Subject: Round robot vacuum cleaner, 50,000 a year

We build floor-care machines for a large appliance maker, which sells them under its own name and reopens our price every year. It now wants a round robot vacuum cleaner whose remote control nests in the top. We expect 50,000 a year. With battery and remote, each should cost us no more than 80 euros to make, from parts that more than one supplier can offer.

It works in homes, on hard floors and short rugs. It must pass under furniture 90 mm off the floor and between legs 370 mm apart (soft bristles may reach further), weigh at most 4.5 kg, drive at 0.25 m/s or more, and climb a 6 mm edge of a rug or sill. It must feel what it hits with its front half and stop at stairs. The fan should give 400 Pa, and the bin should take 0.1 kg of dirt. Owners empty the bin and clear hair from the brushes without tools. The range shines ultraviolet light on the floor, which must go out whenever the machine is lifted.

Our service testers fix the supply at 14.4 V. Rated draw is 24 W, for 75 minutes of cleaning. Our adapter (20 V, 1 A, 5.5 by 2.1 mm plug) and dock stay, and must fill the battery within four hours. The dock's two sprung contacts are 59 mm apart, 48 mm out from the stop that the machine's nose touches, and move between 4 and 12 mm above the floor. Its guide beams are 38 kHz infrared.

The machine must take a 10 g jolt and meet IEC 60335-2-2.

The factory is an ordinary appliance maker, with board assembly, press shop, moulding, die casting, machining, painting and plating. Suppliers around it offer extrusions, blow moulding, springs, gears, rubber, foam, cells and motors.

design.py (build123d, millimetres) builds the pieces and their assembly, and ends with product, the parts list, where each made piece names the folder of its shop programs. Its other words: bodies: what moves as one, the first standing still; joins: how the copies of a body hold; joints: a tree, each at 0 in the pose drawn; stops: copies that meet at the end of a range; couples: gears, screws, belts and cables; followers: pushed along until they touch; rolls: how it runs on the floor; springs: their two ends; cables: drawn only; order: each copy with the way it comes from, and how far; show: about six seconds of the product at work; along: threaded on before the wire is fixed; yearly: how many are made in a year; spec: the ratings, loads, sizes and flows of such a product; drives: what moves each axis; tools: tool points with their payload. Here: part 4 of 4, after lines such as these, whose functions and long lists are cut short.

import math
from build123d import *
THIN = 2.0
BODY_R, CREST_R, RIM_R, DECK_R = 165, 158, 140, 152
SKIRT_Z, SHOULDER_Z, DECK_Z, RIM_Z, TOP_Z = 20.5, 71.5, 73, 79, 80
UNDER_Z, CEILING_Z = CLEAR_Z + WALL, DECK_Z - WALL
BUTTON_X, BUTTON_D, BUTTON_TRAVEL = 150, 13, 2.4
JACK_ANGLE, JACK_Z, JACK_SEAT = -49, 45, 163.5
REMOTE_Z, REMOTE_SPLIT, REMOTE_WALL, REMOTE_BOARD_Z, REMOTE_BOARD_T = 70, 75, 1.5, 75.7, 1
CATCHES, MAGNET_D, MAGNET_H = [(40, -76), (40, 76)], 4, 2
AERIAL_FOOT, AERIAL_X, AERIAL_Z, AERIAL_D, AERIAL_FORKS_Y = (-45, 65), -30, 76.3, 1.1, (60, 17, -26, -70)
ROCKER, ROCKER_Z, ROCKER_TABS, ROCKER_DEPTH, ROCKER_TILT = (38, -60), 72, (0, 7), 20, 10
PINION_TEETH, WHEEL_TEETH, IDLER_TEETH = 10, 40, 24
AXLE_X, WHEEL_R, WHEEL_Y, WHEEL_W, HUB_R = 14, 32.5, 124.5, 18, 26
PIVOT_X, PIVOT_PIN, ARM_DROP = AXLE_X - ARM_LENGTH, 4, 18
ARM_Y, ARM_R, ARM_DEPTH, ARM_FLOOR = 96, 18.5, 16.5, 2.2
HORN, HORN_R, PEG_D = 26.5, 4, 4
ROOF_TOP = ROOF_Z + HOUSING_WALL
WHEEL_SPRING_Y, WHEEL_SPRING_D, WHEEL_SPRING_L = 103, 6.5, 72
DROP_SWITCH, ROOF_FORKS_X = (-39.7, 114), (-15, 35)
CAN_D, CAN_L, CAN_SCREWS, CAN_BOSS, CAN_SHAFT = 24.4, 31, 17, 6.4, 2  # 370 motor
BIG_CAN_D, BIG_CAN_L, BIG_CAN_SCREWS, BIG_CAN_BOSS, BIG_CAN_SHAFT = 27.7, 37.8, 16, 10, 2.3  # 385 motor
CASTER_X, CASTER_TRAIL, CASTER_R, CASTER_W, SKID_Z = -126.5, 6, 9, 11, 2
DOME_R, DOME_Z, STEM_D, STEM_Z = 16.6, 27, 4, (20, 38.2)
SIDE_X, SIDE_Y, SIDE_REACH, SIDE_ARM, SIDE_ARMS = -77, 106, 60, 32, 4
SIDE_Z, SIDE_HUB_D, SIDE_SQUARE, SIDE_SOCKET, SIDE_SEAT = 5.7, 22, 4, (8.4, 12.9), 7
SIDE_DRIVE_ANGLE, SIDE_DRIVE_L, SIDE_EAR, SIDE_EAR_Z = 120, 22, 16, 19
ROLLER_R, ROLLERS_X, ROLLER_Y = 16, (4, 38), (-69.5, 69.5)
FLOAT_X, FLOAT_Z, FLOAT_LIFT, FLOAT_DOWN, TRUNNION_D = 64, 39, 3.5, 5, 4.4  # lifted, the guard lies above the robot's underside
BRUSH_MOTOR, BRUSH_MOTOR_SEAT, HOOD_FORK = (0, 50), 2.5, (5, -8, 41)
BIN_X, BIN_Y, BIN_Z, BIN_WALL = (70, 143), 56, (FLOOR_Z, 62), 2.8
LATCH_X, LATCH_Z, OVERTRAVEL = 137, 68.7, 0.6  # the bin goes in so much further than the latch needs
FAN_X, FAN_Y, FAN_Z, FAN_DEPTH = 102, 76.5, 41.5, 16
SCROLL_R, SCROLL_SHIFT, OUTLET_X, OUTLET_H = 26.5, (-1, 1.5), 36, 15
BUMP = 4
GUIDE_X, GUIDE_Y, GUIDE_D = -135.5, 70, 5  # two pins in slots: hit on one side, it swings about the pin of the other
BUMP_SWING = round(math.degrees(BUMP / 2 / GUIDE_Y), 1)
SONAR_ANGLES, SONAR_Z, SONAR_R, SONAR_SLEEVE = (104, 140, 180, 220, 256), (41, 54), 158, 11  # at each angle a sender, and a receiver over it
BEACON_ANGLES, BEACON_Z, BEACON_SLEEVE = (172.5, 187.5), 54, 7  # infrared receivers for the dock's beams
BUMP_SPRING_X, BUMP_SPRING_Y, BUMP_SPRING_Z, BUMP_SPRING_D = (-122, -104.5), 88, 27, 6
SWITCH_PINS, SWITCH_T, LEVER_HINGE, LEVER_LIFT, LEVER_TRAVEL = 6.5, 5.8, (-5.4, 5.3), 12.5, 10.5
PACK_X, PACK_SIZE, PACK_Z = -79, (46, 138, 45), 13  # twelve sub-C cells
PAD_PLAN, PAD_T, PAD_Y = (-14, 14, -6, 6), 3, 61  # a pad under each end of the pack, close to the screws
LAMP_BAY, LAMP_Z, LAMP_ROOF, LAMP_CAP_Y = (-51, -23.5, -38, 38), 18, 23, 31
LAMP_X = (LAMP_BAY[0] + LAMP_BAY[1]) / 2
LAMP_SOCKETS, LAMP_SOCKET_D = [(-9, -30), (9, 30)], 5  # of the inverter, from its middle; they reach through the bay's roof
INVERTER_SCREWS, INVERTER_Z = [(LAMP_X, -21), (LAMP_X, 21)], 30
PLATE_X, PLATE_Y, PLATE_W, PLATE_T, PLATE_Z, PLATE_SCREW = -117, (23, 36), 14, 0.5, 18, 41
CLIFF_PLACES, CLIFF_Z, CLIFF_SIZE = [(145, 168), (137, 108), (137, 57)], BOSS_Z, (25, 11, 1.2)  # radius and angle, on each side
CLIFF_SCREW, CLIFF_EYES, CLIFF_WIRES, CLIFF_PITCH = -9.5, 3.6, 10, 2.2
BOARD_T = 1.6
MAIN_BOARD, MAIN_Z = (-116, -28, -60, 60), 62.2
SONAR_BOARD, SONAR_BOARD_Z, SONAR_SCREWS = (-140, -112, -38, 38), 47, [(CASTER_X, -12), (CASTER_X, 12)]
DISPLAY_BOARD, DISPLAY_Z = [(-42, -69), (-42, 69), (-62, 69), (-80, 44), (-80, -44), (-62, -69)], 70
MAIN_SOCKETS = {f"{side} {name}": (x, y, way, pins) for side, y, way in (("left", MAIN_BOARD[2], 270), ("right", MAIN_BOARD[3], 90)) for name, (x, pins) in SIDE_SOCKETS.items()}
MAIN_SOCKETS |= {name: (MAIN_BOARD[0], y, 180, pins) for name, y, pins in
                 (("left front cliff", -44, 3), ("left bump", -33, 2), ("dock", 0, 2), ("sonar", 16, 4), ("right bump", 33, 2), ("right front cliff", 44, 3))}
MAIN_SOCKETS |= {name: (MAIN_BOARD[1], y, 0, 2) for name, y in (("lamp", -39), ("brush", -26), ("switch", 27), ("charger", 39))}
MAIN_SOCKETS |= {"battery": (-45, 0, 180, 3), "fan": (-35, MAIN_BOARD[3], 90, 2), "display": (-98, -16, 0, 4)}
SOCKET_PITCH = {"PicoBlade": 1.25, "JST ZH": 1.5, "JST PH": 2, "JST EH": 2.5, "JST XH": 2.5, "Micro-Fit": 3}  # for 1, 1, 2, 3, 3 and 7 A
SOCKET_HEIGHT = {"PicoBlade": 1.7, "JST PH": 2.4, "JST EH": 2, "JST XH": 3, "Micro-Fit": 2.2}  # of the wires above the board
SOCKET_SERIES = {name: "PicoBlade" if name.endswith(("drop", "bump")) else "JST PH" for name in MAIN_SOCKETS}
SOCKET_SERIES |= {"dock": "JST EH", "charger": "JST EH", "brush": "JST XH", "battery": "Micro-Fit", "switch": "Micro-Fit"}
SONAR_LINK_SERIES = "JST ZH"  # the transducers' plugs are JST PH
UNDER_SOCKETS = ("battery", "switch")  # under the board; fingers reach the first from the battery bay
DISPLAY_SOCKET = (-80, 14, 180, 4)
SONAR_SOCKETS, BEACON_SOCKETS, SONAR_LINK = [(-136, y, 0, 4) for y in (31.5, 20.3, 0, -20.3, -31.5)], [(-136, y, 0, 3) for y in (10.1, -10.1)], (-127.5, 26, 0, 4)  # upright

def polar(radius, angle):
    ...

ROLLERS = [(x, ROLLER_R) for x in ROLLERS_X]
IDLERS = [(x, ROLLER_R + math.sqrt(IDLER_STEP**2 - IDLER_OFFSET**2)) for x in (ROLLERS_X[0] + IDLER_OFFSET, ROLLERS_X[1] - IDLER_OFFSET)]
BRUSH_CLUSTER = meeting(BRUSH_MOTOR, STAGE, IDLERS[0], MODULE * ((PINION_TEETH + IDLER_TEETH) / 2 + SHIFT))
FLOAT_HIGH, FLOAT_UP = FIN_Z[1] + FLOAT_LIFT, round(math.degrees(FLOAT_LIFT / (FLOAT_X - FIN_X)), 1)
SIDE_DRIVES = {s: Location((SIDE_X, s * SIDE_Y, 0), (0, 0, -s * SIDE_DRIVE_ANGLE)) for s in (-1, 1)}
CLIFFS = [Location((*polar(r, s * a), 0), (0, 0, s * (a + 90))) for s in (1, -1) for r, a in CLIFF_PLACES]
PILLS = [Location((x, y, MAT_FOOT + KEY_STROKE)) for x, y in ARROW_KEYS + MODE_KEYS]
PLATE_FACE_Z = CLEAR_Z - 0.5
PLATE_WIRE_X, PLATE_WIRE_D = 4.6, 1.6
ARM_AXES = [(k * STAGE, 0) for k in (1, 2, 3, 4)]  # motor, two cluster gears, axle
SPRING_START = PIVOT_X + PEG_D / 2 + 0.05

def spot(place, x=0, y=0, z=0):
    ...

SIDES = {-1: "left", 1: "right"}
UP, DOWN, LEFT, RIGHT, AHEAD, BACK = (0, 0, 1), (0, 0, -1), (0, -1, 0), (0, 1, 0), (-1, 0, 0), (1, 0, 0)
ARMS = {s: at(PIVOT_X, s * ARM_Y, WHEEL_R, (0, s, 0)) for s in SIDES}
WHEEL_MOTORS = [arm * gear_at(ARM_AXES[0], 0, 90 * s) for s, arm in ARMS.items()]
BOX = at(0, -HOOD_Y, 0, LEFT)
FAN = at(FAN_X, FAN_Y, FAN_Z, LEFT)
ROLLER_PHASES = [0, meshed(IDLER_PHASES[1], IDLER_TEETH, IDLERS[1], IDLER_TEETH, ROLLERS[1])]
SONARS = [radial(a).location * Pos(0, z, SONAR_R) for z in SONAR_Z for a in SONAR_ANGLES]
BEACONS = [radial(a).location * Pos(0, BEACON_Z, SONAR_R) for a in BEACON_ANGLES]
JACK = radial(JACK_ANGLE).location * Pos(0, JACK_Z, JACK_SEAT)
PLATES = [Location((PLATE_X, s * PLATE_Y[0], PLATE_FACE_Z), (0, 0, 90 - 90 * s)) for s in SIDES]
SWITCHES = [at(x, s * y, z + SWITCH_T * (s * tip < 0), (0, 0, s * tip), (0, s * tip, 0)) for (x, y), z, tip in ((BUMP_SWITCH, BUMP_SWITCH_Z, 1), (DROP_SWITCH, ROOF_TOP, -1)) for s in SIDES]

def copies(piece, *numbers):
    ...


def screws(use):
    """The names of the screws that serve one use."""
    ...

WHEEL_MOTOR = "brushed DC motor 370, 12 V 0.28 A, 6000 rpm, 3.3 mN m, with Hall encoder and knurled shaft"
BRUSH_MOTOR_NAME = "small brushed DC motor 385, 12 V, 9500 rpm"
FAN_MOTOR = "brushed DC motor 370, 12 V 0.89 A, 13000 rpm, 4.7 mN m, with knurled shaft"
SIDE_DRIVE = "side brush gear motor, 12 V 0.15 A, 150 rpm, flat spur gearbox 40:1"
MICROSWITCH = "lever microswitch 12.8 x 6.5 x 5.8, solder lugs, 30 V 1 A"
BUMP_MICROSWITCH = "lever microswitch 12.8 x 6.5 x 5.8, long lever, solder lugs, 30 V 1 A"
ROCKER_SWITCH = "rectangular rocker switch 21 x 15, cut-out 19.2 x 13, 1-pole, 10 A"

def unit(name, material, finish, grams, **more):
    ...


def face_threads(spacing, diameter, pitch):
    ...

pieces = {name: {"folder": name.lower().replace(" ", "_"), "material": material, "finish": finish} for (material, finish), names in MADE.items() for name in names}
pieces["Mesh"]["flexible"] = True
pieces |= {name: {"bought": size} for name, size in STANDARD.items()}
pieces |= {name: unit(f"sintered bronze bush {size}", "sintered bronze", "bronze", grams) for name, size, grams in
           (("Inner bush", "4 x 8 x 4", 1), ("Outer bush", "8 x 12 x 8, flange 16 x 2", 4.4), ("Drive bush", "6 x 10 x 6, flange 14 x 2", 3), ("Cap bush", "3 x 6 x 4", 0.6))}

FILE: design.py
pieces |= {
    "Gear pin": unit("steel pin 2 x 16, knurled at one end", "steel", "steel", 0.4),
    "Short gear pin": unit("steel pin 2 x 14, knurled at one end", "steel", "steel", 0.3),
    "Axle pin": unit("steel pin 3 x 16, knurled at one end", "steel", "steel", 0.9),
    "Wheel motor": unit(WHEEL_MOTOR, "steel", "zinc steel", 58, threads=face_threads(CAN_SCREWS, 3, 0.5)),
    "Wheel motor shaft": unit(WHEEL_MOTOR, "steel", "steel", 0.3),
    "Brush motor": unit(BRUSH_MOTOR_NAME, "steel", "zinc steel", 75.2, threads=face_threads(BIG_CAN_SCREWS, 2.5, 0.45)),
    "Brush motor shaft": unit(BRUSH_MOTOR_NAME, "steel", "steel", 0.5),
    "Fan motor": unit(FAN_MOTOR, "steel", "zinc steel", 54, threads=face_threads(CAN_SCREWS, 3, 0.5)),
    "Fan motor shaft": unit(FAN_MOTOR, "steel", "steel", 0.4),
    "Side drive": unit(SIDE_DRIVE, "steel", "zinc steel", 60),
    "Side drive shaft": unit(SIDE_DRIVE, "steel", "steel", 2, threads=[{"male": False, "d": 2, "pitch": 0.4, "from": [0, 0, SIDE_SOCKET[0]], "to": [0, 0, SIDE_SOCKET[0] + 6.2]}]),
    "Tuft": unit("nylon bristle tuft, 0.2 mm filament, 36 long", "nylon bristle", "black", 0.2, flexible=True),
    "Bristle row": unit("nylon strip brush, 128 long, 11 high", "nylon bristle", "#2c3f78 plastic", 1.6, flexible=True),
    "Filter cloth": unit("pleated microfibre filter fleece, 10 mm pleats, cut to 62 x 38", "felt", "white felt", 1.5),
    "Key pill": unit("conductive carbon keypad pill 4 x 0.6", "silicone", "black rubber", 0.01),
    "Battery": unit("NiMH battery pack 14.4 V 2.8 Ah, 12 sub-C cells, with fuse, thermistor, thermal cut-out, leads and plug", "steel", "#2f7a3c plastic", 680),
    "UV lamp": unit("cold cathode UV lamp 6 x 70, 1 W, with silicone end caps and 75 mm leads with plugs", "glass", "#c9c4ee plastic", 6),
    "Inverter": unit("cold cathode lamp inverter module, 12 V 1.5 W, potted, with two lamp sockets", "epoxy", "black plastic", 9),
    "Transducer": unit("ultrasonic transducer 40 kHz, 10 mm, in rubber sleeve, with potted leads", "rubber", "black rubber", 1.8),
    "Beacon receiver": unit("infrared receiver 38 kHz, 5 V, in rubber sleeve, with potted leads", "rubber", "black rubber", 0.6),
    "Bump switch": unit(BUMP_MICROSWITCH, "pbt", "black plastic", 0.5),
    "Bump switch lever": unit(BUMP_MICROSWITCH, "stainless steel 301", "stainless steel", 0.2),
    "Microswitch": unit(MICROSWITCH, "pbt", "black plastic", 0.5),
    "Microswitch lever": unit(MICROSWITCH, "stainless steel 301", "stainless steel", 0.1),
    "Main switch": unit(ROCKER_SWITCH, "pa66", "black plastic", 3),
    "Main switch rocker": unit(ROCKER_SWITCH, "pa66", "black plastic", 1),
    "Grommet": unit("rubber grommet for a 6 mm hole, 6 x 4, 1.5 mm panel", "rubber", "black rubber", 0.23),
    "Spacer": unit("brass spacer tube 3.1 x 4 x 4.5", "brass", "brass", 0.2),
}


def hinge(name, on, point, axis, **more):
    return {"name": name, "type": "hinge", "on": on, "moves": name, "at": list(point), "axis": list(axis), **more}


def slide(name, on, point, axis, travel, **more):
    return {"name": name, "type": "slide", "on": on, "moves": name, "at": list(point), "axis": list(axis), "range": [0, travel], **more}


def floating(name, point, axis, travel, about, angles, **more):
    """It slides along one axis and swings about another."""
    return {"name": name, "type": "turn-slide", "on": "frame", "moves": name, "at": list(point), "axis": list(axis), "about": list(about), "range": {"slide": [0, travel], "turn": list(angles)}, **more}


def geared(follows, drive, ratio, follower, driver):
    return {"follows": follows, "drive": drive, "ratio": ratio, "between": [follower, driver]}


def put(names, way=None, travel=20, **more):
    step = {"put": [names] if isinstance(names, str) else names, **more}
    return step | {"from": list(way), "travel": travel} if way else step


def group(name, *steps):
    return {"group": name, "steps": list(steps)}


REDUCTION = WHEEL_TEETH / PINION_TEETH
pills = copies("Key pill", *range(1, len(PILLS) + 1))
bodies = {
    "frame": ["Chassis-1"],
    "bumper": ["Bumper-1", "Mesh-1", "Bumper carrier-1", *copies("Transducer", *range(1, 11)), *copies("Beacon receiver", 1, 2), *screws("bumper")],
    "lid": ["Lid-1", *copies("Magnet", 3, 4)],
    "remote": ["Remote base-1", "Remote top-1", "Key mat-1", *pills, "Remote board-1", *screws("remote")],
    "main switch": ["Main switch rocker-1"],
    "caster": ["Caster fork-1", "Caster stem-1", "Axle pin-1"],
    "caster roller": ["Caster roller-1"],
    "brush module": ["Brush hood-1", "Brush gear case-1", "Brush gear cover-1", "Brush motor-1", *copies("Brush motor screw", 1, 2), "Short gear pin-1", *copies("Drive bush", 1, 2), "Roller cap-1",
                     *copies("Cap bush", 1, 2), "Brush guard-1", "Floor lip-1", "Throat gasket-1", *screws("gear case"), *screws("gear cover")],
    "front brush": ["Brush gear-1", "Roller core-1", *copies("Bristle row", 1, 2, 3, 4), "Axle pin-2", "Felt washer-1"],
    "rear brush": ["Brush gear-2", "Roller core-2", *copies("Bristle row", 5, 6, 7, 8), "Axle pin-3", "Felt washer-2"],
    "front idler": ["Idler gear-1"],
    "rear idler": ["Idler gear-2"],
    "brush cluster": ["Cluster gear-5"],
    "brush rotor": ["Brush motor shaft-1", "Brush pinion-1"],
    "fan": ["Fan motor shaft-1", "Impeller-1", "Impeller shroud-1"],
    "bin": ["Bin-1", "Bin cover-1", "Bin handle-1", "Filter frame-1", "Filter cloth-1", "Filter gasket-1", "Button spring-1", *screws("handle")],
    "bin button": ["Bin button-1"],
}
joints = [
    floating("bumper", (GUIDE_X, 0, SKIRT_Z), BACK, BUMP, UP, (-BUMP_SWING, BUMP_SWING), after={"bumper.slide": BUMP / 2}),
    slide("remote", "frame", (0, 0, REMOTE_Z), UP, 120, loose=True),
    slide("lid", "frame", (CATCHES[0][0], 0, DECK_Z), UP, 60, loose=True),  # two pairs of magnets keep it on
    hinge("main switch", "frame", (*ROCKER, ROCKER_Z + 1), LEFT, range=[0, 2 * ROCKER_TILT], holds_by=["Main switch-1", "Main switch rocker-1"]),
    hinge("caster", "frame", (CASTER_X, 0, DOME_Z), UP),
    hinge("caster roller", "caster", (CASTER_X + CASTER_TRAIL, 0, CASTER_R), LEFT),
    floating("brush module", (FLOAT_X, 0, FLOAT_Z), UP, FLOAT_LIFT, LEFT, (-FLOAT_UP, FLOAT_DOWN), holds_by="load", lifted=True),
    *[hinge(name, "brush module", spot(BOX, *centre), LEFT) for name, centre in
      zip(("front brush", "rear brush", "front idler", "rear idler", "brush cluster", "brush rotor"), (*ROLLERS, *IDLERS, BRUSH_CLUSTER, BRUSH_MOTOR))],
    hinge("fan", "frame", spot(FAN), RIGHT),
    slide("bin", "frame", (BIN_X[0], 0, BIN_Z[0]), BACK, 100, range=[-OVERTRAVEL, 100], comes_out=True, after={"bin button": BUTTON_TRAVEL}),
    slide("bin button", "bin", (BUTTON_X, 0, RIM_Z), DOWN, BUTTON_TRAVEL),
]
stops = [
    *[{"joint": "bumper.slide", "at": end, "between": ["Bumper carrier-1", "Chassis-1"]} for end in (0, BUMP)],
    {"joint": "brush module.slide", "at": 0, "between": ["Brush hood-1", "Chassis-1"]},
    {"joint": "brush module.slide", "at": FLOAT_LIFT, "between": ["Brush hood-1", "Top shell-1"]},
    {"joint": "brush module.turn", "at": -FLOAT_UP, "between": ["Brush hood-1", "Top shell-1"]},
    {"joint": "brush module.turn", "at": FLOAT_DOWN, "between": ["Brush hood-1", "Chassis-1"]},
    {"joint": "bin", "at": -OVERTRAVEL, "between": ["Bin-1", "Chassis-1"]},
    {"joint": "bin button", "at": 0, "between": ["Bin button-1", "Bin handle-1"]},
    {"joint": "bin button", "at": BUTTON_TRAVEL, "between": ["Bin button-1", "Bin-1"]},
]
couples = [
    geared("front idler", "front brush", -1, "Idler gear-1", "Brush gear-1"),
    geared("rear idler", "front idler", -1, "Idler gear-2", "Idler gear-1"),
    geared("rear brush", "rear idler", -1, "Brush gear-2", "Idler gear-2"),
    geared("brush cluster", "front idler", -IDLER_TEETH / PINION_TEETH, "Cluster gear-5", "Idler gear-1"),
    geared("brush rotor", "brush cluster", -REDUCTION, "Brush pinion-1", "Cluster gear-5"),
]
drives = [  # each peak is what its motor gives at the current at which the main board limits or stops it
    {"joint": "front brush", "by": ["Brush motor-1", "Brush motor shaft-1"], "rated": 0.05, "peak": 0.17, "speed": 5100},
    {"joint": "fan", "by": ["Fan motor-1", "Fan motor shaft-1"], "rated": 0.0047, "peak": 0.007, "speed": 78000},
]
springs = [{"copy": "Button spring-1", "from": ["bin", [BUTTON_X, 0, BIN_Z[1]]], "to": ["bin button", [BUTTON_X, 0, RIM_Z - THIN]]}]
followers = []
joins = [[a, b, "press"] for a, b in (
    ("Caster stem-1", "Caster fork-1"), ("Axle pin-1", "Caster fork-1"), ("Axle pin-2", "Roller core-1"), ("Axle pin-3", "Roller core-2"),
    ("Short gear pin-1", "Brush gear case-1"), ("Drive bush-1", "Brush gear case-1"), ("Drive bush-2", "Brush gear case-1"), ("Cap bush-1", "Roller cap-1"), ("Cap bush-2", "Roller cap-1"),
    ("Brush pinion-1", "Brush motor shaft-1"), ("Impeller-1", "Fan motor shaft-1"))]
joins += [[a, b, "glue"] for a, b in (("Lens-1", "Front panel-1"), ("Filter cloth-1", "Filter frame-1"), ("Floor lip-1", "Brush guard-1"), ("Throat gasket-1", "Brush hood-1"), ("Fan gasket-1", "Fan inlet-1"), ("Battery pad-1", "Battery door-1"), ("Battery pad-2", "Battery door-1"), ("Reflector-1", "Chassis-1"),
                                     ("Filter gasket-1", "Filter frame-1"), ("Touch key-1", "Front panel-1"), ("Touch key-2", "Front panel-1"),
                                     ("Magnet-1", "Top shell-1"), ("Magnet-2", "Top shell-1"), ("Magnet-3", "Lid-1"), ("Magnet-4", "Lid-1"),
                                     ("Bump switch-1", "Chassis-1"), ("Bump switch-2", "Chassis-1"), ("Microswitch-1", "Left wheel housing-1"), ("Microswitch-2", "Right wheel housing-1"))]
joins += [[f"Bristle row-{4 * k + n}", f"Roller core-{k + 1}", "glue"] for k in (0, 1) for n in (1, 2, 3, 4)]
joins += [["Key mat-1", pill, "overmould"] for pill in pills]
joins += [["Impeller shroud-1", "Impeller-1", "weld"]]  # by ultrasound, over ridges on the blades that melt away
joins += [["Mesh-1", "Bumper-1", "snap"]]  # its tabs spring into their slots, and are then twisted behind the wall
joins += [["Bin cover-1", "Bin-1", "snap"], ["Brush guard-1", "Brush hood-1", "snap"], ["Main switch-1", "Top shell-1", "snap"]]
wheel_steps, side_steps, side_brush_steps = [], [], []

for n, (s, side) in enumerate(SIDES.items(), 1):
    case, housing, out, inboard = f"{side.title()} arm case-1", f"{side.title()} wheel housing-1", (0, s, 0), (0, -s, 0)
    first, second = copies("Cluster gear", 2 * n - 1, 2 * n)
    pins, motor_screws, tufts = copies("Gear pin", 2 * n - 1, 2 * n), copies("Motor screw", 2 * n - 1, 2 * n), copies("Tuft", *range(4 * n - 3, 4 * n + 1))
    bodies |= {
        f"{side} arm": [case, f"Arm cover-{n}", f"Pivot pin-{n}", f"Wheel motor-{n}", f"Inner bush-{n}", f"Outer bush-{n}", *pins, *motor_screws, *screws(f"{side} arm")],
        f"{side} wheel": [f"Output gear-{n}", f"Wheel hub-{n}", f"Tyre-{n}", screws("wheel")[n - 1]],
        f"{side} second gear": [second],
        f"{side} first gear": [first],
        f"{side} rotor": [f"Wheel motor shaft-{n}", f"Wheel pinion-{n}"],
        f"{side} side brush": [f"Side drive shaft-{n}", f"Side brush core-{n}", f"Side brush hub-{n}", f"Hub screw-{n}", *tufts],
        f"{side} bump lever": [f"Bump switch lever-{n}"],
        f"{side} drop lever": [f"Microswitch lever-{n}"],
    }
    joints += [
        hinge(f"{side} arm", "frame", spot(ARMS[s]), RIGHT, range=[0, ARM_DROP], holds_by="load", lifted=True),
        *[hinge(f"{side} {name}", f"{side} arm", spot(ARMS[s], *axis), LEFT) for name, axis in zip(("rotor", "first gear", "second gear", "wheel"), ARM_AXES)],
        hinge(f"{side} side brush", "frame", (SIDE_X, s * SIDE_Y, UNDER_Z), (0, 0, s)),
        *[hinge(f"{side} {name} lever", "frame", spot(SWITCHES[k], *LEVER_HINGE, SWITCH_T / 2), (0, 0, way), range=[0, LEVER_TRAVEL]) for name, k, way in (("bump", n - 1, -s), ("drop", n + 1, s))],
    ]
    stops += [{"joint": f"{side} arm", "at": angle, "between": [case, housing]} for angle in (0, ARM_DROP)]
    followers += [{"joint": f"{side} bump lever", "between": [f"Bump switch lever-{n}", "Bumper carrier-1"], "toward": -1},
                  {"joint": f"{side} drop lever", "between": [f"Microswitch lever-{n}", case], "toward": -1}]
    couples += [geared(f"{side} second gear", f"{side} wheel", -REDUCTION, second, f"Output gear-{n}"),
                geared(f"{side} first gear", f"{side} second gear", -REDUCTION, first, second),
                geared(f"{side} rotor", f"{side} first gear", -REDUCTION, f"Wheel pinion-{n}", first)]
    drives += [{"joint": f"{side} wheel", "by": [f"Wheel motor-{n}", f"Wheel motor shaft-{n}"], "rated": 0.15, "peak": 0.45, "speed": 530},
               {"joint": f"{side} side brush", "by": [f"Side drive-{n}", f"Side drive shaft-{n}"], "rated": 0.04, "peak": 0.08, "speed": 900}]
    springs += [{"copy": f"Wheel spring-{n}", "from": [f"{side} arm", [SPRING_START, s * WHEEL_SPRING_Y, WHEEL_R + HORN]], "to": ["frame", [SPRING_START + WHEEL_SPRING_L, s * WHEEL_SPRING_Y, WHEEL_R + HORN]]},
                {"copy": f"Bumper spring-{n}", "from": ["bumper", [BUMP_SPRING_X[0], s * BUMP_SPRING_Y, BUMP_SPRING_Z]], "to": ["frame", [BUMP_SPRING_X[1], s * BUMP_SPRING_Y, BUMP_SPRING_Z]]}]
    joins += [[a, b, "press"] for a, b in ((f"Pivot pin-{n}", case), (pins[0], case), (pins[1], case), (f"Inner bush-{n}", case), (f"Outer bush-{n}", f"Arm cover-{n}"),
                                           (f"Wheel pinion-{n}", f"Wheel motor shaft-{n}"))]
    joins += [[f"Tyre-{n}", f"Wheel hub-{n}", "overmould"]] + [[f"Side brush hub-{n}", insert, "overmould"] for insert in (f"Side brush core-{n}", *tufts)]
    wheel_steps += [
        group(f"{side} arm",
              put(case), put([f"Pivot pin-{n}", *pins, f"Inner bush-{n}"], out, 30),
              group(f"{side} motor", put([f"Wheel motor-{n}", f"Wheel motor shaft-{n}"])), put(f"@{side} motor", inboard), put(motor_screws, out),
              put(f"Wheel pinion-{n}", out), put(first, out), put(second, out), put(f"Output gear-{n}", out),
              group(f"{side} cover", put(f"Arm cover-{n}"), put(f"Outer bush-{n}", out)), put(f"@{side} cover", out, 25), put(screws(f"{side} arm"), out),
              group(f"{side} wheel", put(f"Wheel hub-{n}"), put(f"Tyre-{n}", out)), put(f"@{side} wheel", out), put(screws("wheel")[n - 1], out)),
        put(f"@{side} arm", UP, 70), put(housing, UP, 45), put(screws("housing")[n - 1::2], UP),
        put([f"Microswitch-{n}", f"Microswitch lever-{n}"], UP), put(f"Wheel spring-{n}", UP),
    ]
    side_steps += [put([f"Side drive-{n}", f"Side drive shaft-{n}"], UP, 60)]
    side_brush_steps += [group(f"{side} side brush", put([f"Side brush core-{n}", *tufts]), put(f"Side brush hub-{n}", UP)), put(f"@{side} side brush", DOWN), put(f"Hub screw-{n}", DOWN)]

order = [
    put("Chassis-1"), put(copies("Charging plate", 1, 2), UP, 60), put(screws("plate"), UP),
    group("caster", put("Caster fork-1"), put("Caster roller-1", DOWN), put("Axle pin-1", RIGHT, 25)), put("@caster", DOWN, 30), put("Caster stem-1", UP, 30),
    put(copies("Cliff board", *range(1, 7)), UP, 50), put(screws("cliff"), UP), *side_steps, put(screws("side drive"), UP),
    put("Inverter-1", UP, 40), put(screws("inverter"), UP),
    put("Reflector-1", DOWN), group("lamp", put("Lamp guard-1"), put("UV lamp-1", UP)), put("@lamp", DOWN), put(screws("lamp"), DOWN),
    group("brush module",
          put("Brush gear case-1"), put(copies("Drive bush", 1, 2), RIGHT), put("Short gear pin-1", LEFT), put(["Brush motor-1", "Brush motor shaft-1"], RIGHT), put(copies("Brush motor screw", 1, 2), LEFT),
          put("Brush hood-1", RIGHT, 60),
          put(screws("gear case"), LEFT), put("Brush pinion-1", LEFT), put("Brush gear-1", LEFT, 30), put("Idler gear-1", LEFT), put("Idler gear-2", LEFT),
          put("Brush gear-2", LEFT, 30), put("Cluster gear-5", LEFT), put("Brush gear cover-1", LEFT), put(screws("gear cover"), LEFT), put("Throat gasket-1", BACK)),
    put("@brush module", UP, 70), *wheel_steps,
    group("fan",
          put("Fan scroll-1"), put(["Fan motor-1", "Fan motor shaft-1"], RIGHT), put(copies("Motor screw", 5, 6), LEFT),
          group("impeller", put("Impeller-1"), put("Impeller shroud-1", LEFT)), put("@impeller", LEFT), put("Grommet-3", LEFT), put(copies("Grommet", 1, 2), RIGHT),
          put(copies("Spacer", 1, 2, 3), DOWN), put("Fan inlet-1", LEFT), put(screws("scroll"), LEFT), put("Fan gasket-1", LEFT)),
    put(copies("Washer", 1, 2, 3), UP, 40), put("@fan", UP, 60), put(copies("Washer", 4, 5, 6), UP, 40), put(copies("Long screw", 1, 2, 3), UP, 50),
    group("carrier", put("Bumper carrier-1"), put(copies("Transducer", *range(1, 6)), UP, 30), put(copies("Transducer", *range(6, 11)), UP), put(copies("Beacon receiver", 1, 2), UP)),
    put("@carrier", UP, 50), put(copies("Bumper spring", 1, 2), UP, 40), *[put([f"Bump switch-{n}", f"Bump switch lever-{n}"], UP, 40) for n in (1, 2)],
    put("Sonar board-1", UP), put(screws("sonar"), UP), put("Main board-1", UP), put(screws("main board"), UP),
    group("bin",
          put("Bin-1"), put("Button spring-1", UP), put("Bin button-1", UP), put("Bin handle-1", UP, 65), put(screws("handle"), DOWN),
          group("filter", put("Filter frame-1"), put("Filter cloth-1", LEFT), put("Filter gasket-1", RIGHT)), put("@filter", UP, 65), put("Bin cover-1", UP, 40)),  # as the user does after emptying it
    put("@bin", BACK, 110),
    group("top",
          put("Top shell-1"), put("Charging socket-1", (*polar(1, JACK_ANGLE), 0)), put("Socket nut-1", (*polar(-1, JACK_ANGLE), 0), 15), put(["Main switch-1", "Main switch rocker-1"], UP, 25),
          put(copies("Magnet", 1, 2), UP), put("Ring-1", UP), put(screws("ring"), DOWN),
          group("panel", put("Front panel-1"), put(["Lens-1", *copies("Touch key", 1, 2)], DOWN), put(copies("Touch spring", 1, 2), DOWN), put("Display board-1", DOWN), put(screws("display"), DOWN)),
          put("@panel", UP), put(screws("panel"), DOWN)),
    put("@top", UP, 60), put(screws("shell"), DOWN, 60),
    group("bumper", put("Bumper-1"), put("Mesh-1", AHEAD, 160)), put("@bumper", UP, 65), put(screws("bumper"), DOWN, 65),
    put("Bottom cover-1", DOWN), put(screws("bottom"), DOWN),
    put("Battery-1", DOWN, 55), group("door", put("Battery door-1"), put(copies("Battery pad", 1, 2), UP)), put("@door", DOWN), put(screws("door"), DOWN),
    *[group(f"roller {k}", put(f"Roller core-{k}"), put(f"Axle pin-{k + 1}", RIGHT), put(f"Felt washer-{k}", RIGHT),
            *[put(f"Bristle row-{4 * k - 3 + n}", spot(Rot(0, 90 * n - ROLLER_PHASES[k - 1], 0), z=1)) for n in range(4)]) for k in (1, 2)],
    group("rollers", put("Roller cap-1"), put(copies("Cap bush", 1, 2), LEFT), put("@roller 1", LEFT), put("@roller 2", LEFT)),
    put("@rollers", path=[[0, 6.8, 0], [0, 0, -40]]),
    group("guard", put("Brush guard-1"), put("Floor lip-1", DOWN)), put("@guard", DOWN), *side_brush_steps,
    group("remote", put("Remote base-1"), put("Remote board-1", UP), group("keys", put(pills), put("Key mat-1", UP)), put("@keys", UP), put("Remote top-1", UP), put(screws("remote"), DOWN)), put("@remote", UP),
    group("lid", put("Lid-1"), put(copies("Magnet", 3, 4), DOWN)), put("@lid", UP),
]


def lead(diameter, colour, start, via, end, shift=0):
    """A wire between two ends (body, point, direction), through forks given likewise and points on the frame; shift lays it beside its fellows."""
    via = [stop if isinstance(stop[0], str) else ("frame", stop, None) for stop in via]
    points = [Vector(point) for _, point, _ in (start, *via, end)]
    through, beside = [start], Vector(start[2]).cross(Vector(UP))
    for (body, _, fork), before, here, after in zip(via, points, points[1:], points[2:]):
        way = Vector(fork or (here - before).normalized() + (after - here).normalized()).normalized()
        beside = way.cross(Vector(UP)).normalized() if abs(way.Z) < 0.8 else beside
        through.append((body, here + beside * shift, way))
    return {"d": diameter, "finish": f"{colour} plastic", "through": [[body, [round(v, 2) for v in point], [round(v, 3) for v in way]] for body, point, way in through + [end]]}


def pin_place(socket, pin, series="JST PH", under=False):
    """Where one wire of a loom meets a socket; every socket counts its wires alike."""
    x, y, way, pins = socket
    aside = polar(SOCKET_PITCH[series] * (pin - (pins - 1) / 2), way + (90 if under else -90))
    return x + aside[0], y + aside[1]


def plugged(name, pin):
    """The start of a wire at one pin of a socket of the main board."""
    socket, series, under = MAIN_SOCKETS[name], SOCKET_SERIES[name], name in UNDER_SOCKETS
    z = MAIN_Z - SOCKET_HEIGHT[series] if under else MAIN_Z + BOARD_T + SOCKET_HEIGHT[series]
    return "frame", (*pin_place(socket, pin, series, under), z), (*polar(1, socket[2]), 0)


def loom(name, diameter, via, ends, colours=("red", "black")):
    """The wires from one socket, side by side, each to its terminal."""
    step = -diameter if name in UNDER_SOCKETS else diameter
    return [lead(diameter, colour, plugged(name, pin), via, end, (pin - (len(ends) - 1) / 2) * step) for pin, (colour, end) in enumerate(zip(colours, ends))]


def sided(side, *points):
    return [(x, side * y, z) for x, y, z in points]


def around(side, *points):
    """Points by radius, angle and height."""
    return [(*polar(r, side * a), z) for r, a, z in points]


def course(*stops):
    """Points on the frame, each with its direction."""
    return [("frame", point, way) for point, way in stops]


# The looms. Supply rails:
#   14.4 V from the NiMH pack (1.7 A running, 4.6 A with every motor at its limit) through its fuse, the board's 5 A fuse and the main switch, which cuts all drives
#   20 V 1 A from the dock's plates or the socket, through a diode each and the charge transistor, to the pack; its thermistor ends the charge, and a resistor wakes a flat pack
#     the transistor is on only while the controller pulses it, so a dead or hung controller stops the charge
#   5 V 0.2 A from the main board's regulator, for controllers, encoders, sensors and display
#   12 V 0.13 A from a linear regulator on the main board, for the lamp's inverter
# Loads and inputs, each with its socket on the main board; the 12 V motors are pulsed at 83 % at most:
#   wheel motors and their Hall encoders: one H-bridge each, limited to 0.74 A, by six wires
#   main brush, fan and side brushes: one low-side MOSFET each, by twin wires; shunts stop them at 1.8, 1.3 and 0.3 A, and each has a resettable fuse
#   lamp inverter: a low-side MOSFET whose current returns through both drop switches, so a dropped wheel or a broken lead puts it out
#     the controller also turns the MOSFET off when the floor sensors lose the floor
#   drop switches (closed while the wheel bears) and bump switches: controller inputs, by twin wires
#   six cliff boards: a pulsed lamp and one analogue input each, read with the lamp on and off, by three wires
#   sonar and display boards: 5 V and a two-wire bus, by four wires; transducers and beacon receivers plug into the sonar board, and the radio is on the display board
# Each motor has 100 nF across its terminals, and the main switch's wires end in push-on flag receptacles
SONAR_MOUTH, LINK_MOUTH = SONAR_BOARD_Z + BOARD_T + 6, SONAR_BOARD_Z + BOARD_T + 4.5
cables = []
for pin, colour in enumerate(("red", "white", "black")):  # a loop behind the window lets the pack come out before it is unplugged
    start = plugged("battery", pin)
    y, z = start[1][1], 46 - 2 * pin
    loop = course(((-51, y, 53), DOWN), ((-49, y + 8, z), RIGHT), ((-47, 22, z), RIGHT), ((-39.5, 29.5, z), BACK), ((-32, 22, z), LEFT), ((-32, y, z), LEFT), ((-40, y - 8, z + 2), AHEAD))
    cables.append(lead(1.8, colour, start, loop, ("frame", (PACK_X + PACK_SIZE[0] / 2, y - 8, 53), AHEAD)))
# the three looms to the top shell have loops, with which it can be held 100 above the chassis while they are plugged
cables += loom("switch", 1.8, [(-16, 31, 59.5), (-9, 45, 57), (2, 56, 55), (12, 45, 55), (13, 10, 55), (20, -24, 55.5), (36, -42, 54.5)],
               [("frame", (ROCKER[0] + x, ROCKER[1] + 2.4, ROCKER_Z - ROCKER_DEPTH + 2), LEFT) for x in ROCKER_TABS], ("red", "red"))
cables += loom("charger", 1.3, [(-18, 43, 64.5), (-12, 57, 58), (3, 68, 55), (18, 54, 55), (20, 10, 55.3), (33, -24, 54.5), (50, -42, 54.5), (59, -61, 53.5), (73, -72, 53), (80, -88, 50)],
               [("frame", spot(JACK, e * 1.8, 0, -13), (*polar(1, JACK_ANGLE), 0)) for e in (1, -1)])
BUS = ("red", "yellow", "blue", "black")
cables += loom("display", 0.9, course(((-91, -9, 67), RIGHT), ((-91, 33, 67), RIGHT), ((-98, 40, 67.5), AHEAD), ((-105, 33, 68), LEFT), ((-105, 3, 68.3), LEFT), ((-98, -4, 68.6), BACK), ((-89, 5, 71), (0, 1, 0.4))),
               [("frame", (*pin_place(DISPLAY_SOCKET, pin), DISPLAY_Z + BOARD_T + SOCKET_HEIGHT["JST PH"]), BACK) for pin in range(4)], BUS)
AERIAL_BEND = (AERIAL_X - AERIAL_FOOT[0]) / 2
cables.append(lead(AERIAL_D, "white", ("frame", (*AERIAL_FOOT, DISPLAY_Z + BOARD_T), UP),  # the aerial, a quarter wave of 173
                   course(((AERIAL_FOOT[0], 70, AERIAL_Z), RIGHT), ((AERIAL_X - AERIAL_BEND, 70 + AERIAL_BEND, AERIAL_Z), BACK), ((AERIAL_X, 70, AERIAL_Z), LEFT)), ("frame", (AERIAL_X, AERIAL_FORKS_Y[-1] - 1, AERIAL_Z), LEFT)))
cables += [lead(1.3, colour, plugged("dock", pin), via, ("frame", spot(PLATES[pin], PLATE_WIRE_X, PLATE_SCREW - PLATE_Y[0], PLATE_Z + PLATE_T - PLATE_FACE_Z), DOWN)) for pin, colour, via in
           ((0, "red", [(-123, -8, 66), (-123, -32, 62), (-121, -40.5, 50)]), (1, "black", [(-123, 8, 63), (-121, 32, 61), (-114, 41, 48)]))]
cables += loom("brush", 1.3, [(-19, -21, 64.5), (-16.5, -9, 58), (-10, 1, 50), (0, 2, 44), ("brush module", HOOD_FORK, LEFT)],
               [("brush module", spot(BOX, BRUSH_MOTOR[0] + e * BIG_CAN_D / 3, BRUSH_MOTOR[1], -BIG_CAN_L - 5), LEFT) for e in (1, -1)])
cables += loom("fan", 1.3, [(-31, 71, 66.5), (-15, 77, 60), (45, 84, 56), (76, 86, 54), (84, 102, 49)], [("frame", spot(FAN, -1.3, e * CAN_D / 3, -CAN_L - 2.8), BACK) for e in (1, -1)])
cables += loom("lamp", 1.1, [("frame", (-22.5, -38.5, 61.5), DOWN), (-28, -35, 55.5), (-36, -27, 46)], [("frame", (LAMP_X + e * 2, -16, INVERTER_Z + 7), RIGHT) for e in (-1, 1)])
cables += loom("sonar", 0.9, [(-123, 17, 65.5), (-127, 22, 61.5)], [("frame", (*pin_place(SONAR_LINK, pin, SONAR_LINK_SERIES), LINK_MOUTH), DOWN) for pin in range(4)], BUS)
SONAR_WAYS = {104: ([(145, 164, 61), (146, 148, 58), (141, 134, 57), (141, 120, 56)], (139.5, 109, 45), (139.5, 109, 55)),  # the way that they share, and the last turn to sender and receiver
              140: ([(142, 167, 62), (146, 156, 56), (146, 148, 52)], (144, 143, 45), (144, 143, 53.5)),
              180: ([(139.5, 180, 59.5)], (143.5, 180, 47), (145, 180, 56.5))}
for k, (angle, socket) in enumerate(zip(SONAR_ANGLES, SONAR_SOCKETS)):
    shared, *last = SONAR_WAYS[min(angle, 360 - angle)]
    for pin, colour in enumerate(("white", "black", "black", "blue")):
        level, e = pin // 2, pin % 2 * 2 - 1
        end = ("bumper", spot(SONARS[k + level * len(SONAR_ANGLES)], e * 2.5, 0, -6), (*polar(1, angle), 0))
        cables.append(lead(0.9, colour, ("frame", (*pin_place(socket, pin), SONAR_MOUTH), UP), around(1 if angle <= 180 else -1, *shared, last[level]), end, (1.5 - pin) * 0.9))
for s, angle, place, socket in zip((1, -1), BEACON_ANGLES, BEACONS, BEACON_SOCKETS):
    cables += [lead(0.9, colour, ("frame", (*pin_place(socket, pin), SONAR_MOUTH), UP), sided(s, (-138.5, 12.5, 59.5), (-143, 17, 57)), ("bumper", spot(place, (pin - 1) * 2.5, 0, -6), (*polar(1, angle), 0)), (1 - pin) * 0.9)
               for pin, colour in enumerate(("yellow", "black", "red"))]

for n, (s, side) in enumerate(SIDES.items()):
    cliffs = [[("frame", spot(place, CLIFF_WIRES, y, CLIFF_Z + CLIFF_SIZE[2]), DOWN) for y in (-CLIFF_PITCH, 0, CLIFF_PITCH)] for place in (CLIFFS[:3] if s > 0 else CLIFFS[3:])]
    encoder = [(f"{side} arm", spot(WHEEL_MOTORS[n], -10.7, 1.5 * (pin - 2.5), -CAN_L - 4.75), DOWN) for pin in range(6)]
    forks = [("frame", (x, s * ARM_Y, ROOF_TOP + 2), BACK) for x in ROOF_FORKS_X]
    three = ("red", "yellow", "black")
    lamp_x, lamp_y = LAMP_SOCKETS[n]
    cables += [
        *loom(f"{side} wheel", 1, sided(s, (-67, 73, 65), (-53, 77, 61), (-41, 67, 55)), encoder, ("red", "white", "black", "blue", "yellow", "green")),
        *loom(f"{side} front cliff", 0.9, sided(s, (-126, 44, 64), (-134, 43.5, 52), (-139, 37, 40), (-142.5, 24, 31)), cliffs[0], three),
        *loom(f"{side} side cliff", 0.9, sided(s, (-99, 72, 64.5), (-93, 92, 57), (-78, 115, 52), (-61, 128, 46), (-52.5, 127.6, 34)), cliffs[1], three),
        *loom(f"{side} rear cliff", 0.9, sided(s, (-56, 70, 66.5), (-45, 84, 64), (-29, 94, 59)) + forks + sided(s, (49, 98.5, 57.5), (59, 107, 53), (66, 119, 38)), cliffs[2], three),
        # plus goes to the left drive's outer terminal and to the right one's inner, so that both brushes sweep inward
        *[lead(1.1, ("red", "black")[pin], plugged(f"{side} side brush", pin), sided(s, *via), ("frame", spot(SIDE_DRIVES[s], SIDE_DRIVE_L + e * 8, 0, 47), DOWN))
          for pin, e, via in ((n, -1, [(-89, 72, 66), (-85, 87, 59)]), (1 - n, 1, [(-92.5, 70, 65.5), (-92, 79, 57)]))],
        *loom(f"{side} bump", 1, sided(s, (-124, 35, 63.5), (-125, 43, 53), (-124, 45.5, 42)), [("frame", spot(SWITCHES[n], x, -4, SWITCH_T / 2 + s * 0.6), DOWN) for x in (-5.08, 0)], ("green", "green")),
        *loom(f"{side} drop", 1, sided(s, (-81, 72, 66.5), (-67, 85, 66.5), (-48, 97, 66.5), (-39, 109, 65.5)), [("frame", spot(SWITCHES[n + 2], x, -4, SWITCH_T / 2 - s * 0.6), DOWN) for x in (-5.08, 5.08)], ("green", "green")),
        # each of the lamp's leads runs to the far socket, so that guard and lamp can be lowered to unplug them
        lead(1.4, "white", ("frame", (LAMP_X + lamp_x, lamp_y, LAMP_ROOF), DOWN), [(LAMP_X + s * x, s * y, z) for x, y, z in ((10, 28.3, 16), (10.5, 20, 13), (11, -17, 13), (10, -25, 13.6))],
             ("frame", (LAMP_X + s * 4.7, -s * (LAMP_CAP_Y - 2.5), LAMP_Z - 1.6), (-s * 0.85, 0, 0.5))),
    ]


def cleaning(seconds, **moves):
    return {"front brush": 540 * seconds, "fan": 900 * seconds, "left side brush": 360 * seconds, "right side brush": 360 * seconds, **moves}


product = {
    "name": "Round robot vacuum cleaner with nested remote",
    "yearly": 50000,
    "pieces": pieces, "bodies": bodies, "joins": joins, "joints": joints, "stops": stops, "couples": couples, "followers": followers, "springs": springs, "drives": drives,
    "cables": cables, "order": order,
    "rolls": {"along": list(AHEAD), "wheels": [["left wheel", "Tyre-1"], ["right wheel", "Tyre-2"], ["caster roller", "Caster roller-1"]]},
    "tools": [{"on": "Bin-1", "at": [sum(BIN_X) / 2, 0, 30], "payload_kg": 0.1}],
    "show": [
        {"move": cleaning(2.5, roll=300), "seconds": 2.5, "steady": True},
        {"move": cleaning(2.8, roll=310) | {"bumper.slide": BUMP}, "seconds": 0.3},
        {"move": cleaning(3.6, roll=220, caster=180) | {"bumper.slide": 0}, "seconds": 0.8},
        {"move": cleaning(4.4, roll=300, caster=360), "seconds": 0.8},
        {"move": cleaning(4.7, roll=305) | {"bumper.slide": BUMP / 2, "bumper.turn": BUMP_SWING}, "seconds": 0.3},
        {"move": cleaning(5.9, roll=180, caster=540) | {"bumper.slide": 0, "bumper.turn": 0}, "seconds": 1.2},
        {"move": {"bin button": BUTTON_TRAVEL}, "seconds": 0.3},
        {"move": {"bin": 90}, "seconds": 1},
        {"move": {"bin": 0}, "seconds": 0.8},
        {"move": {"bin button": 0}, "seconds": 0.2},
    ],
    "spec": {"size": [2 * BODY_R, 2 * BODY_R, TOP_Z], "grams": 3900, "volts": 14.4, "watts": 24, "run_hours": 1.25,
             "loads": [{"on": "Battery door-1", "newtons": 34, "way": list(DOWN), "at": [PACK_X, s * PAD_Y, UNDER_Z]} for s in SIDES],  # the pack at 10 g, on its two pads
             "flows": [{"of": "air", "bar": 0.004, "in": [ROLLERS_X[1], 0, FLOAT_Z], "out": spot(FAN, OUTLET_X - 2, 18, FAN_DEPTH / 2), "bore": 12}]},
}
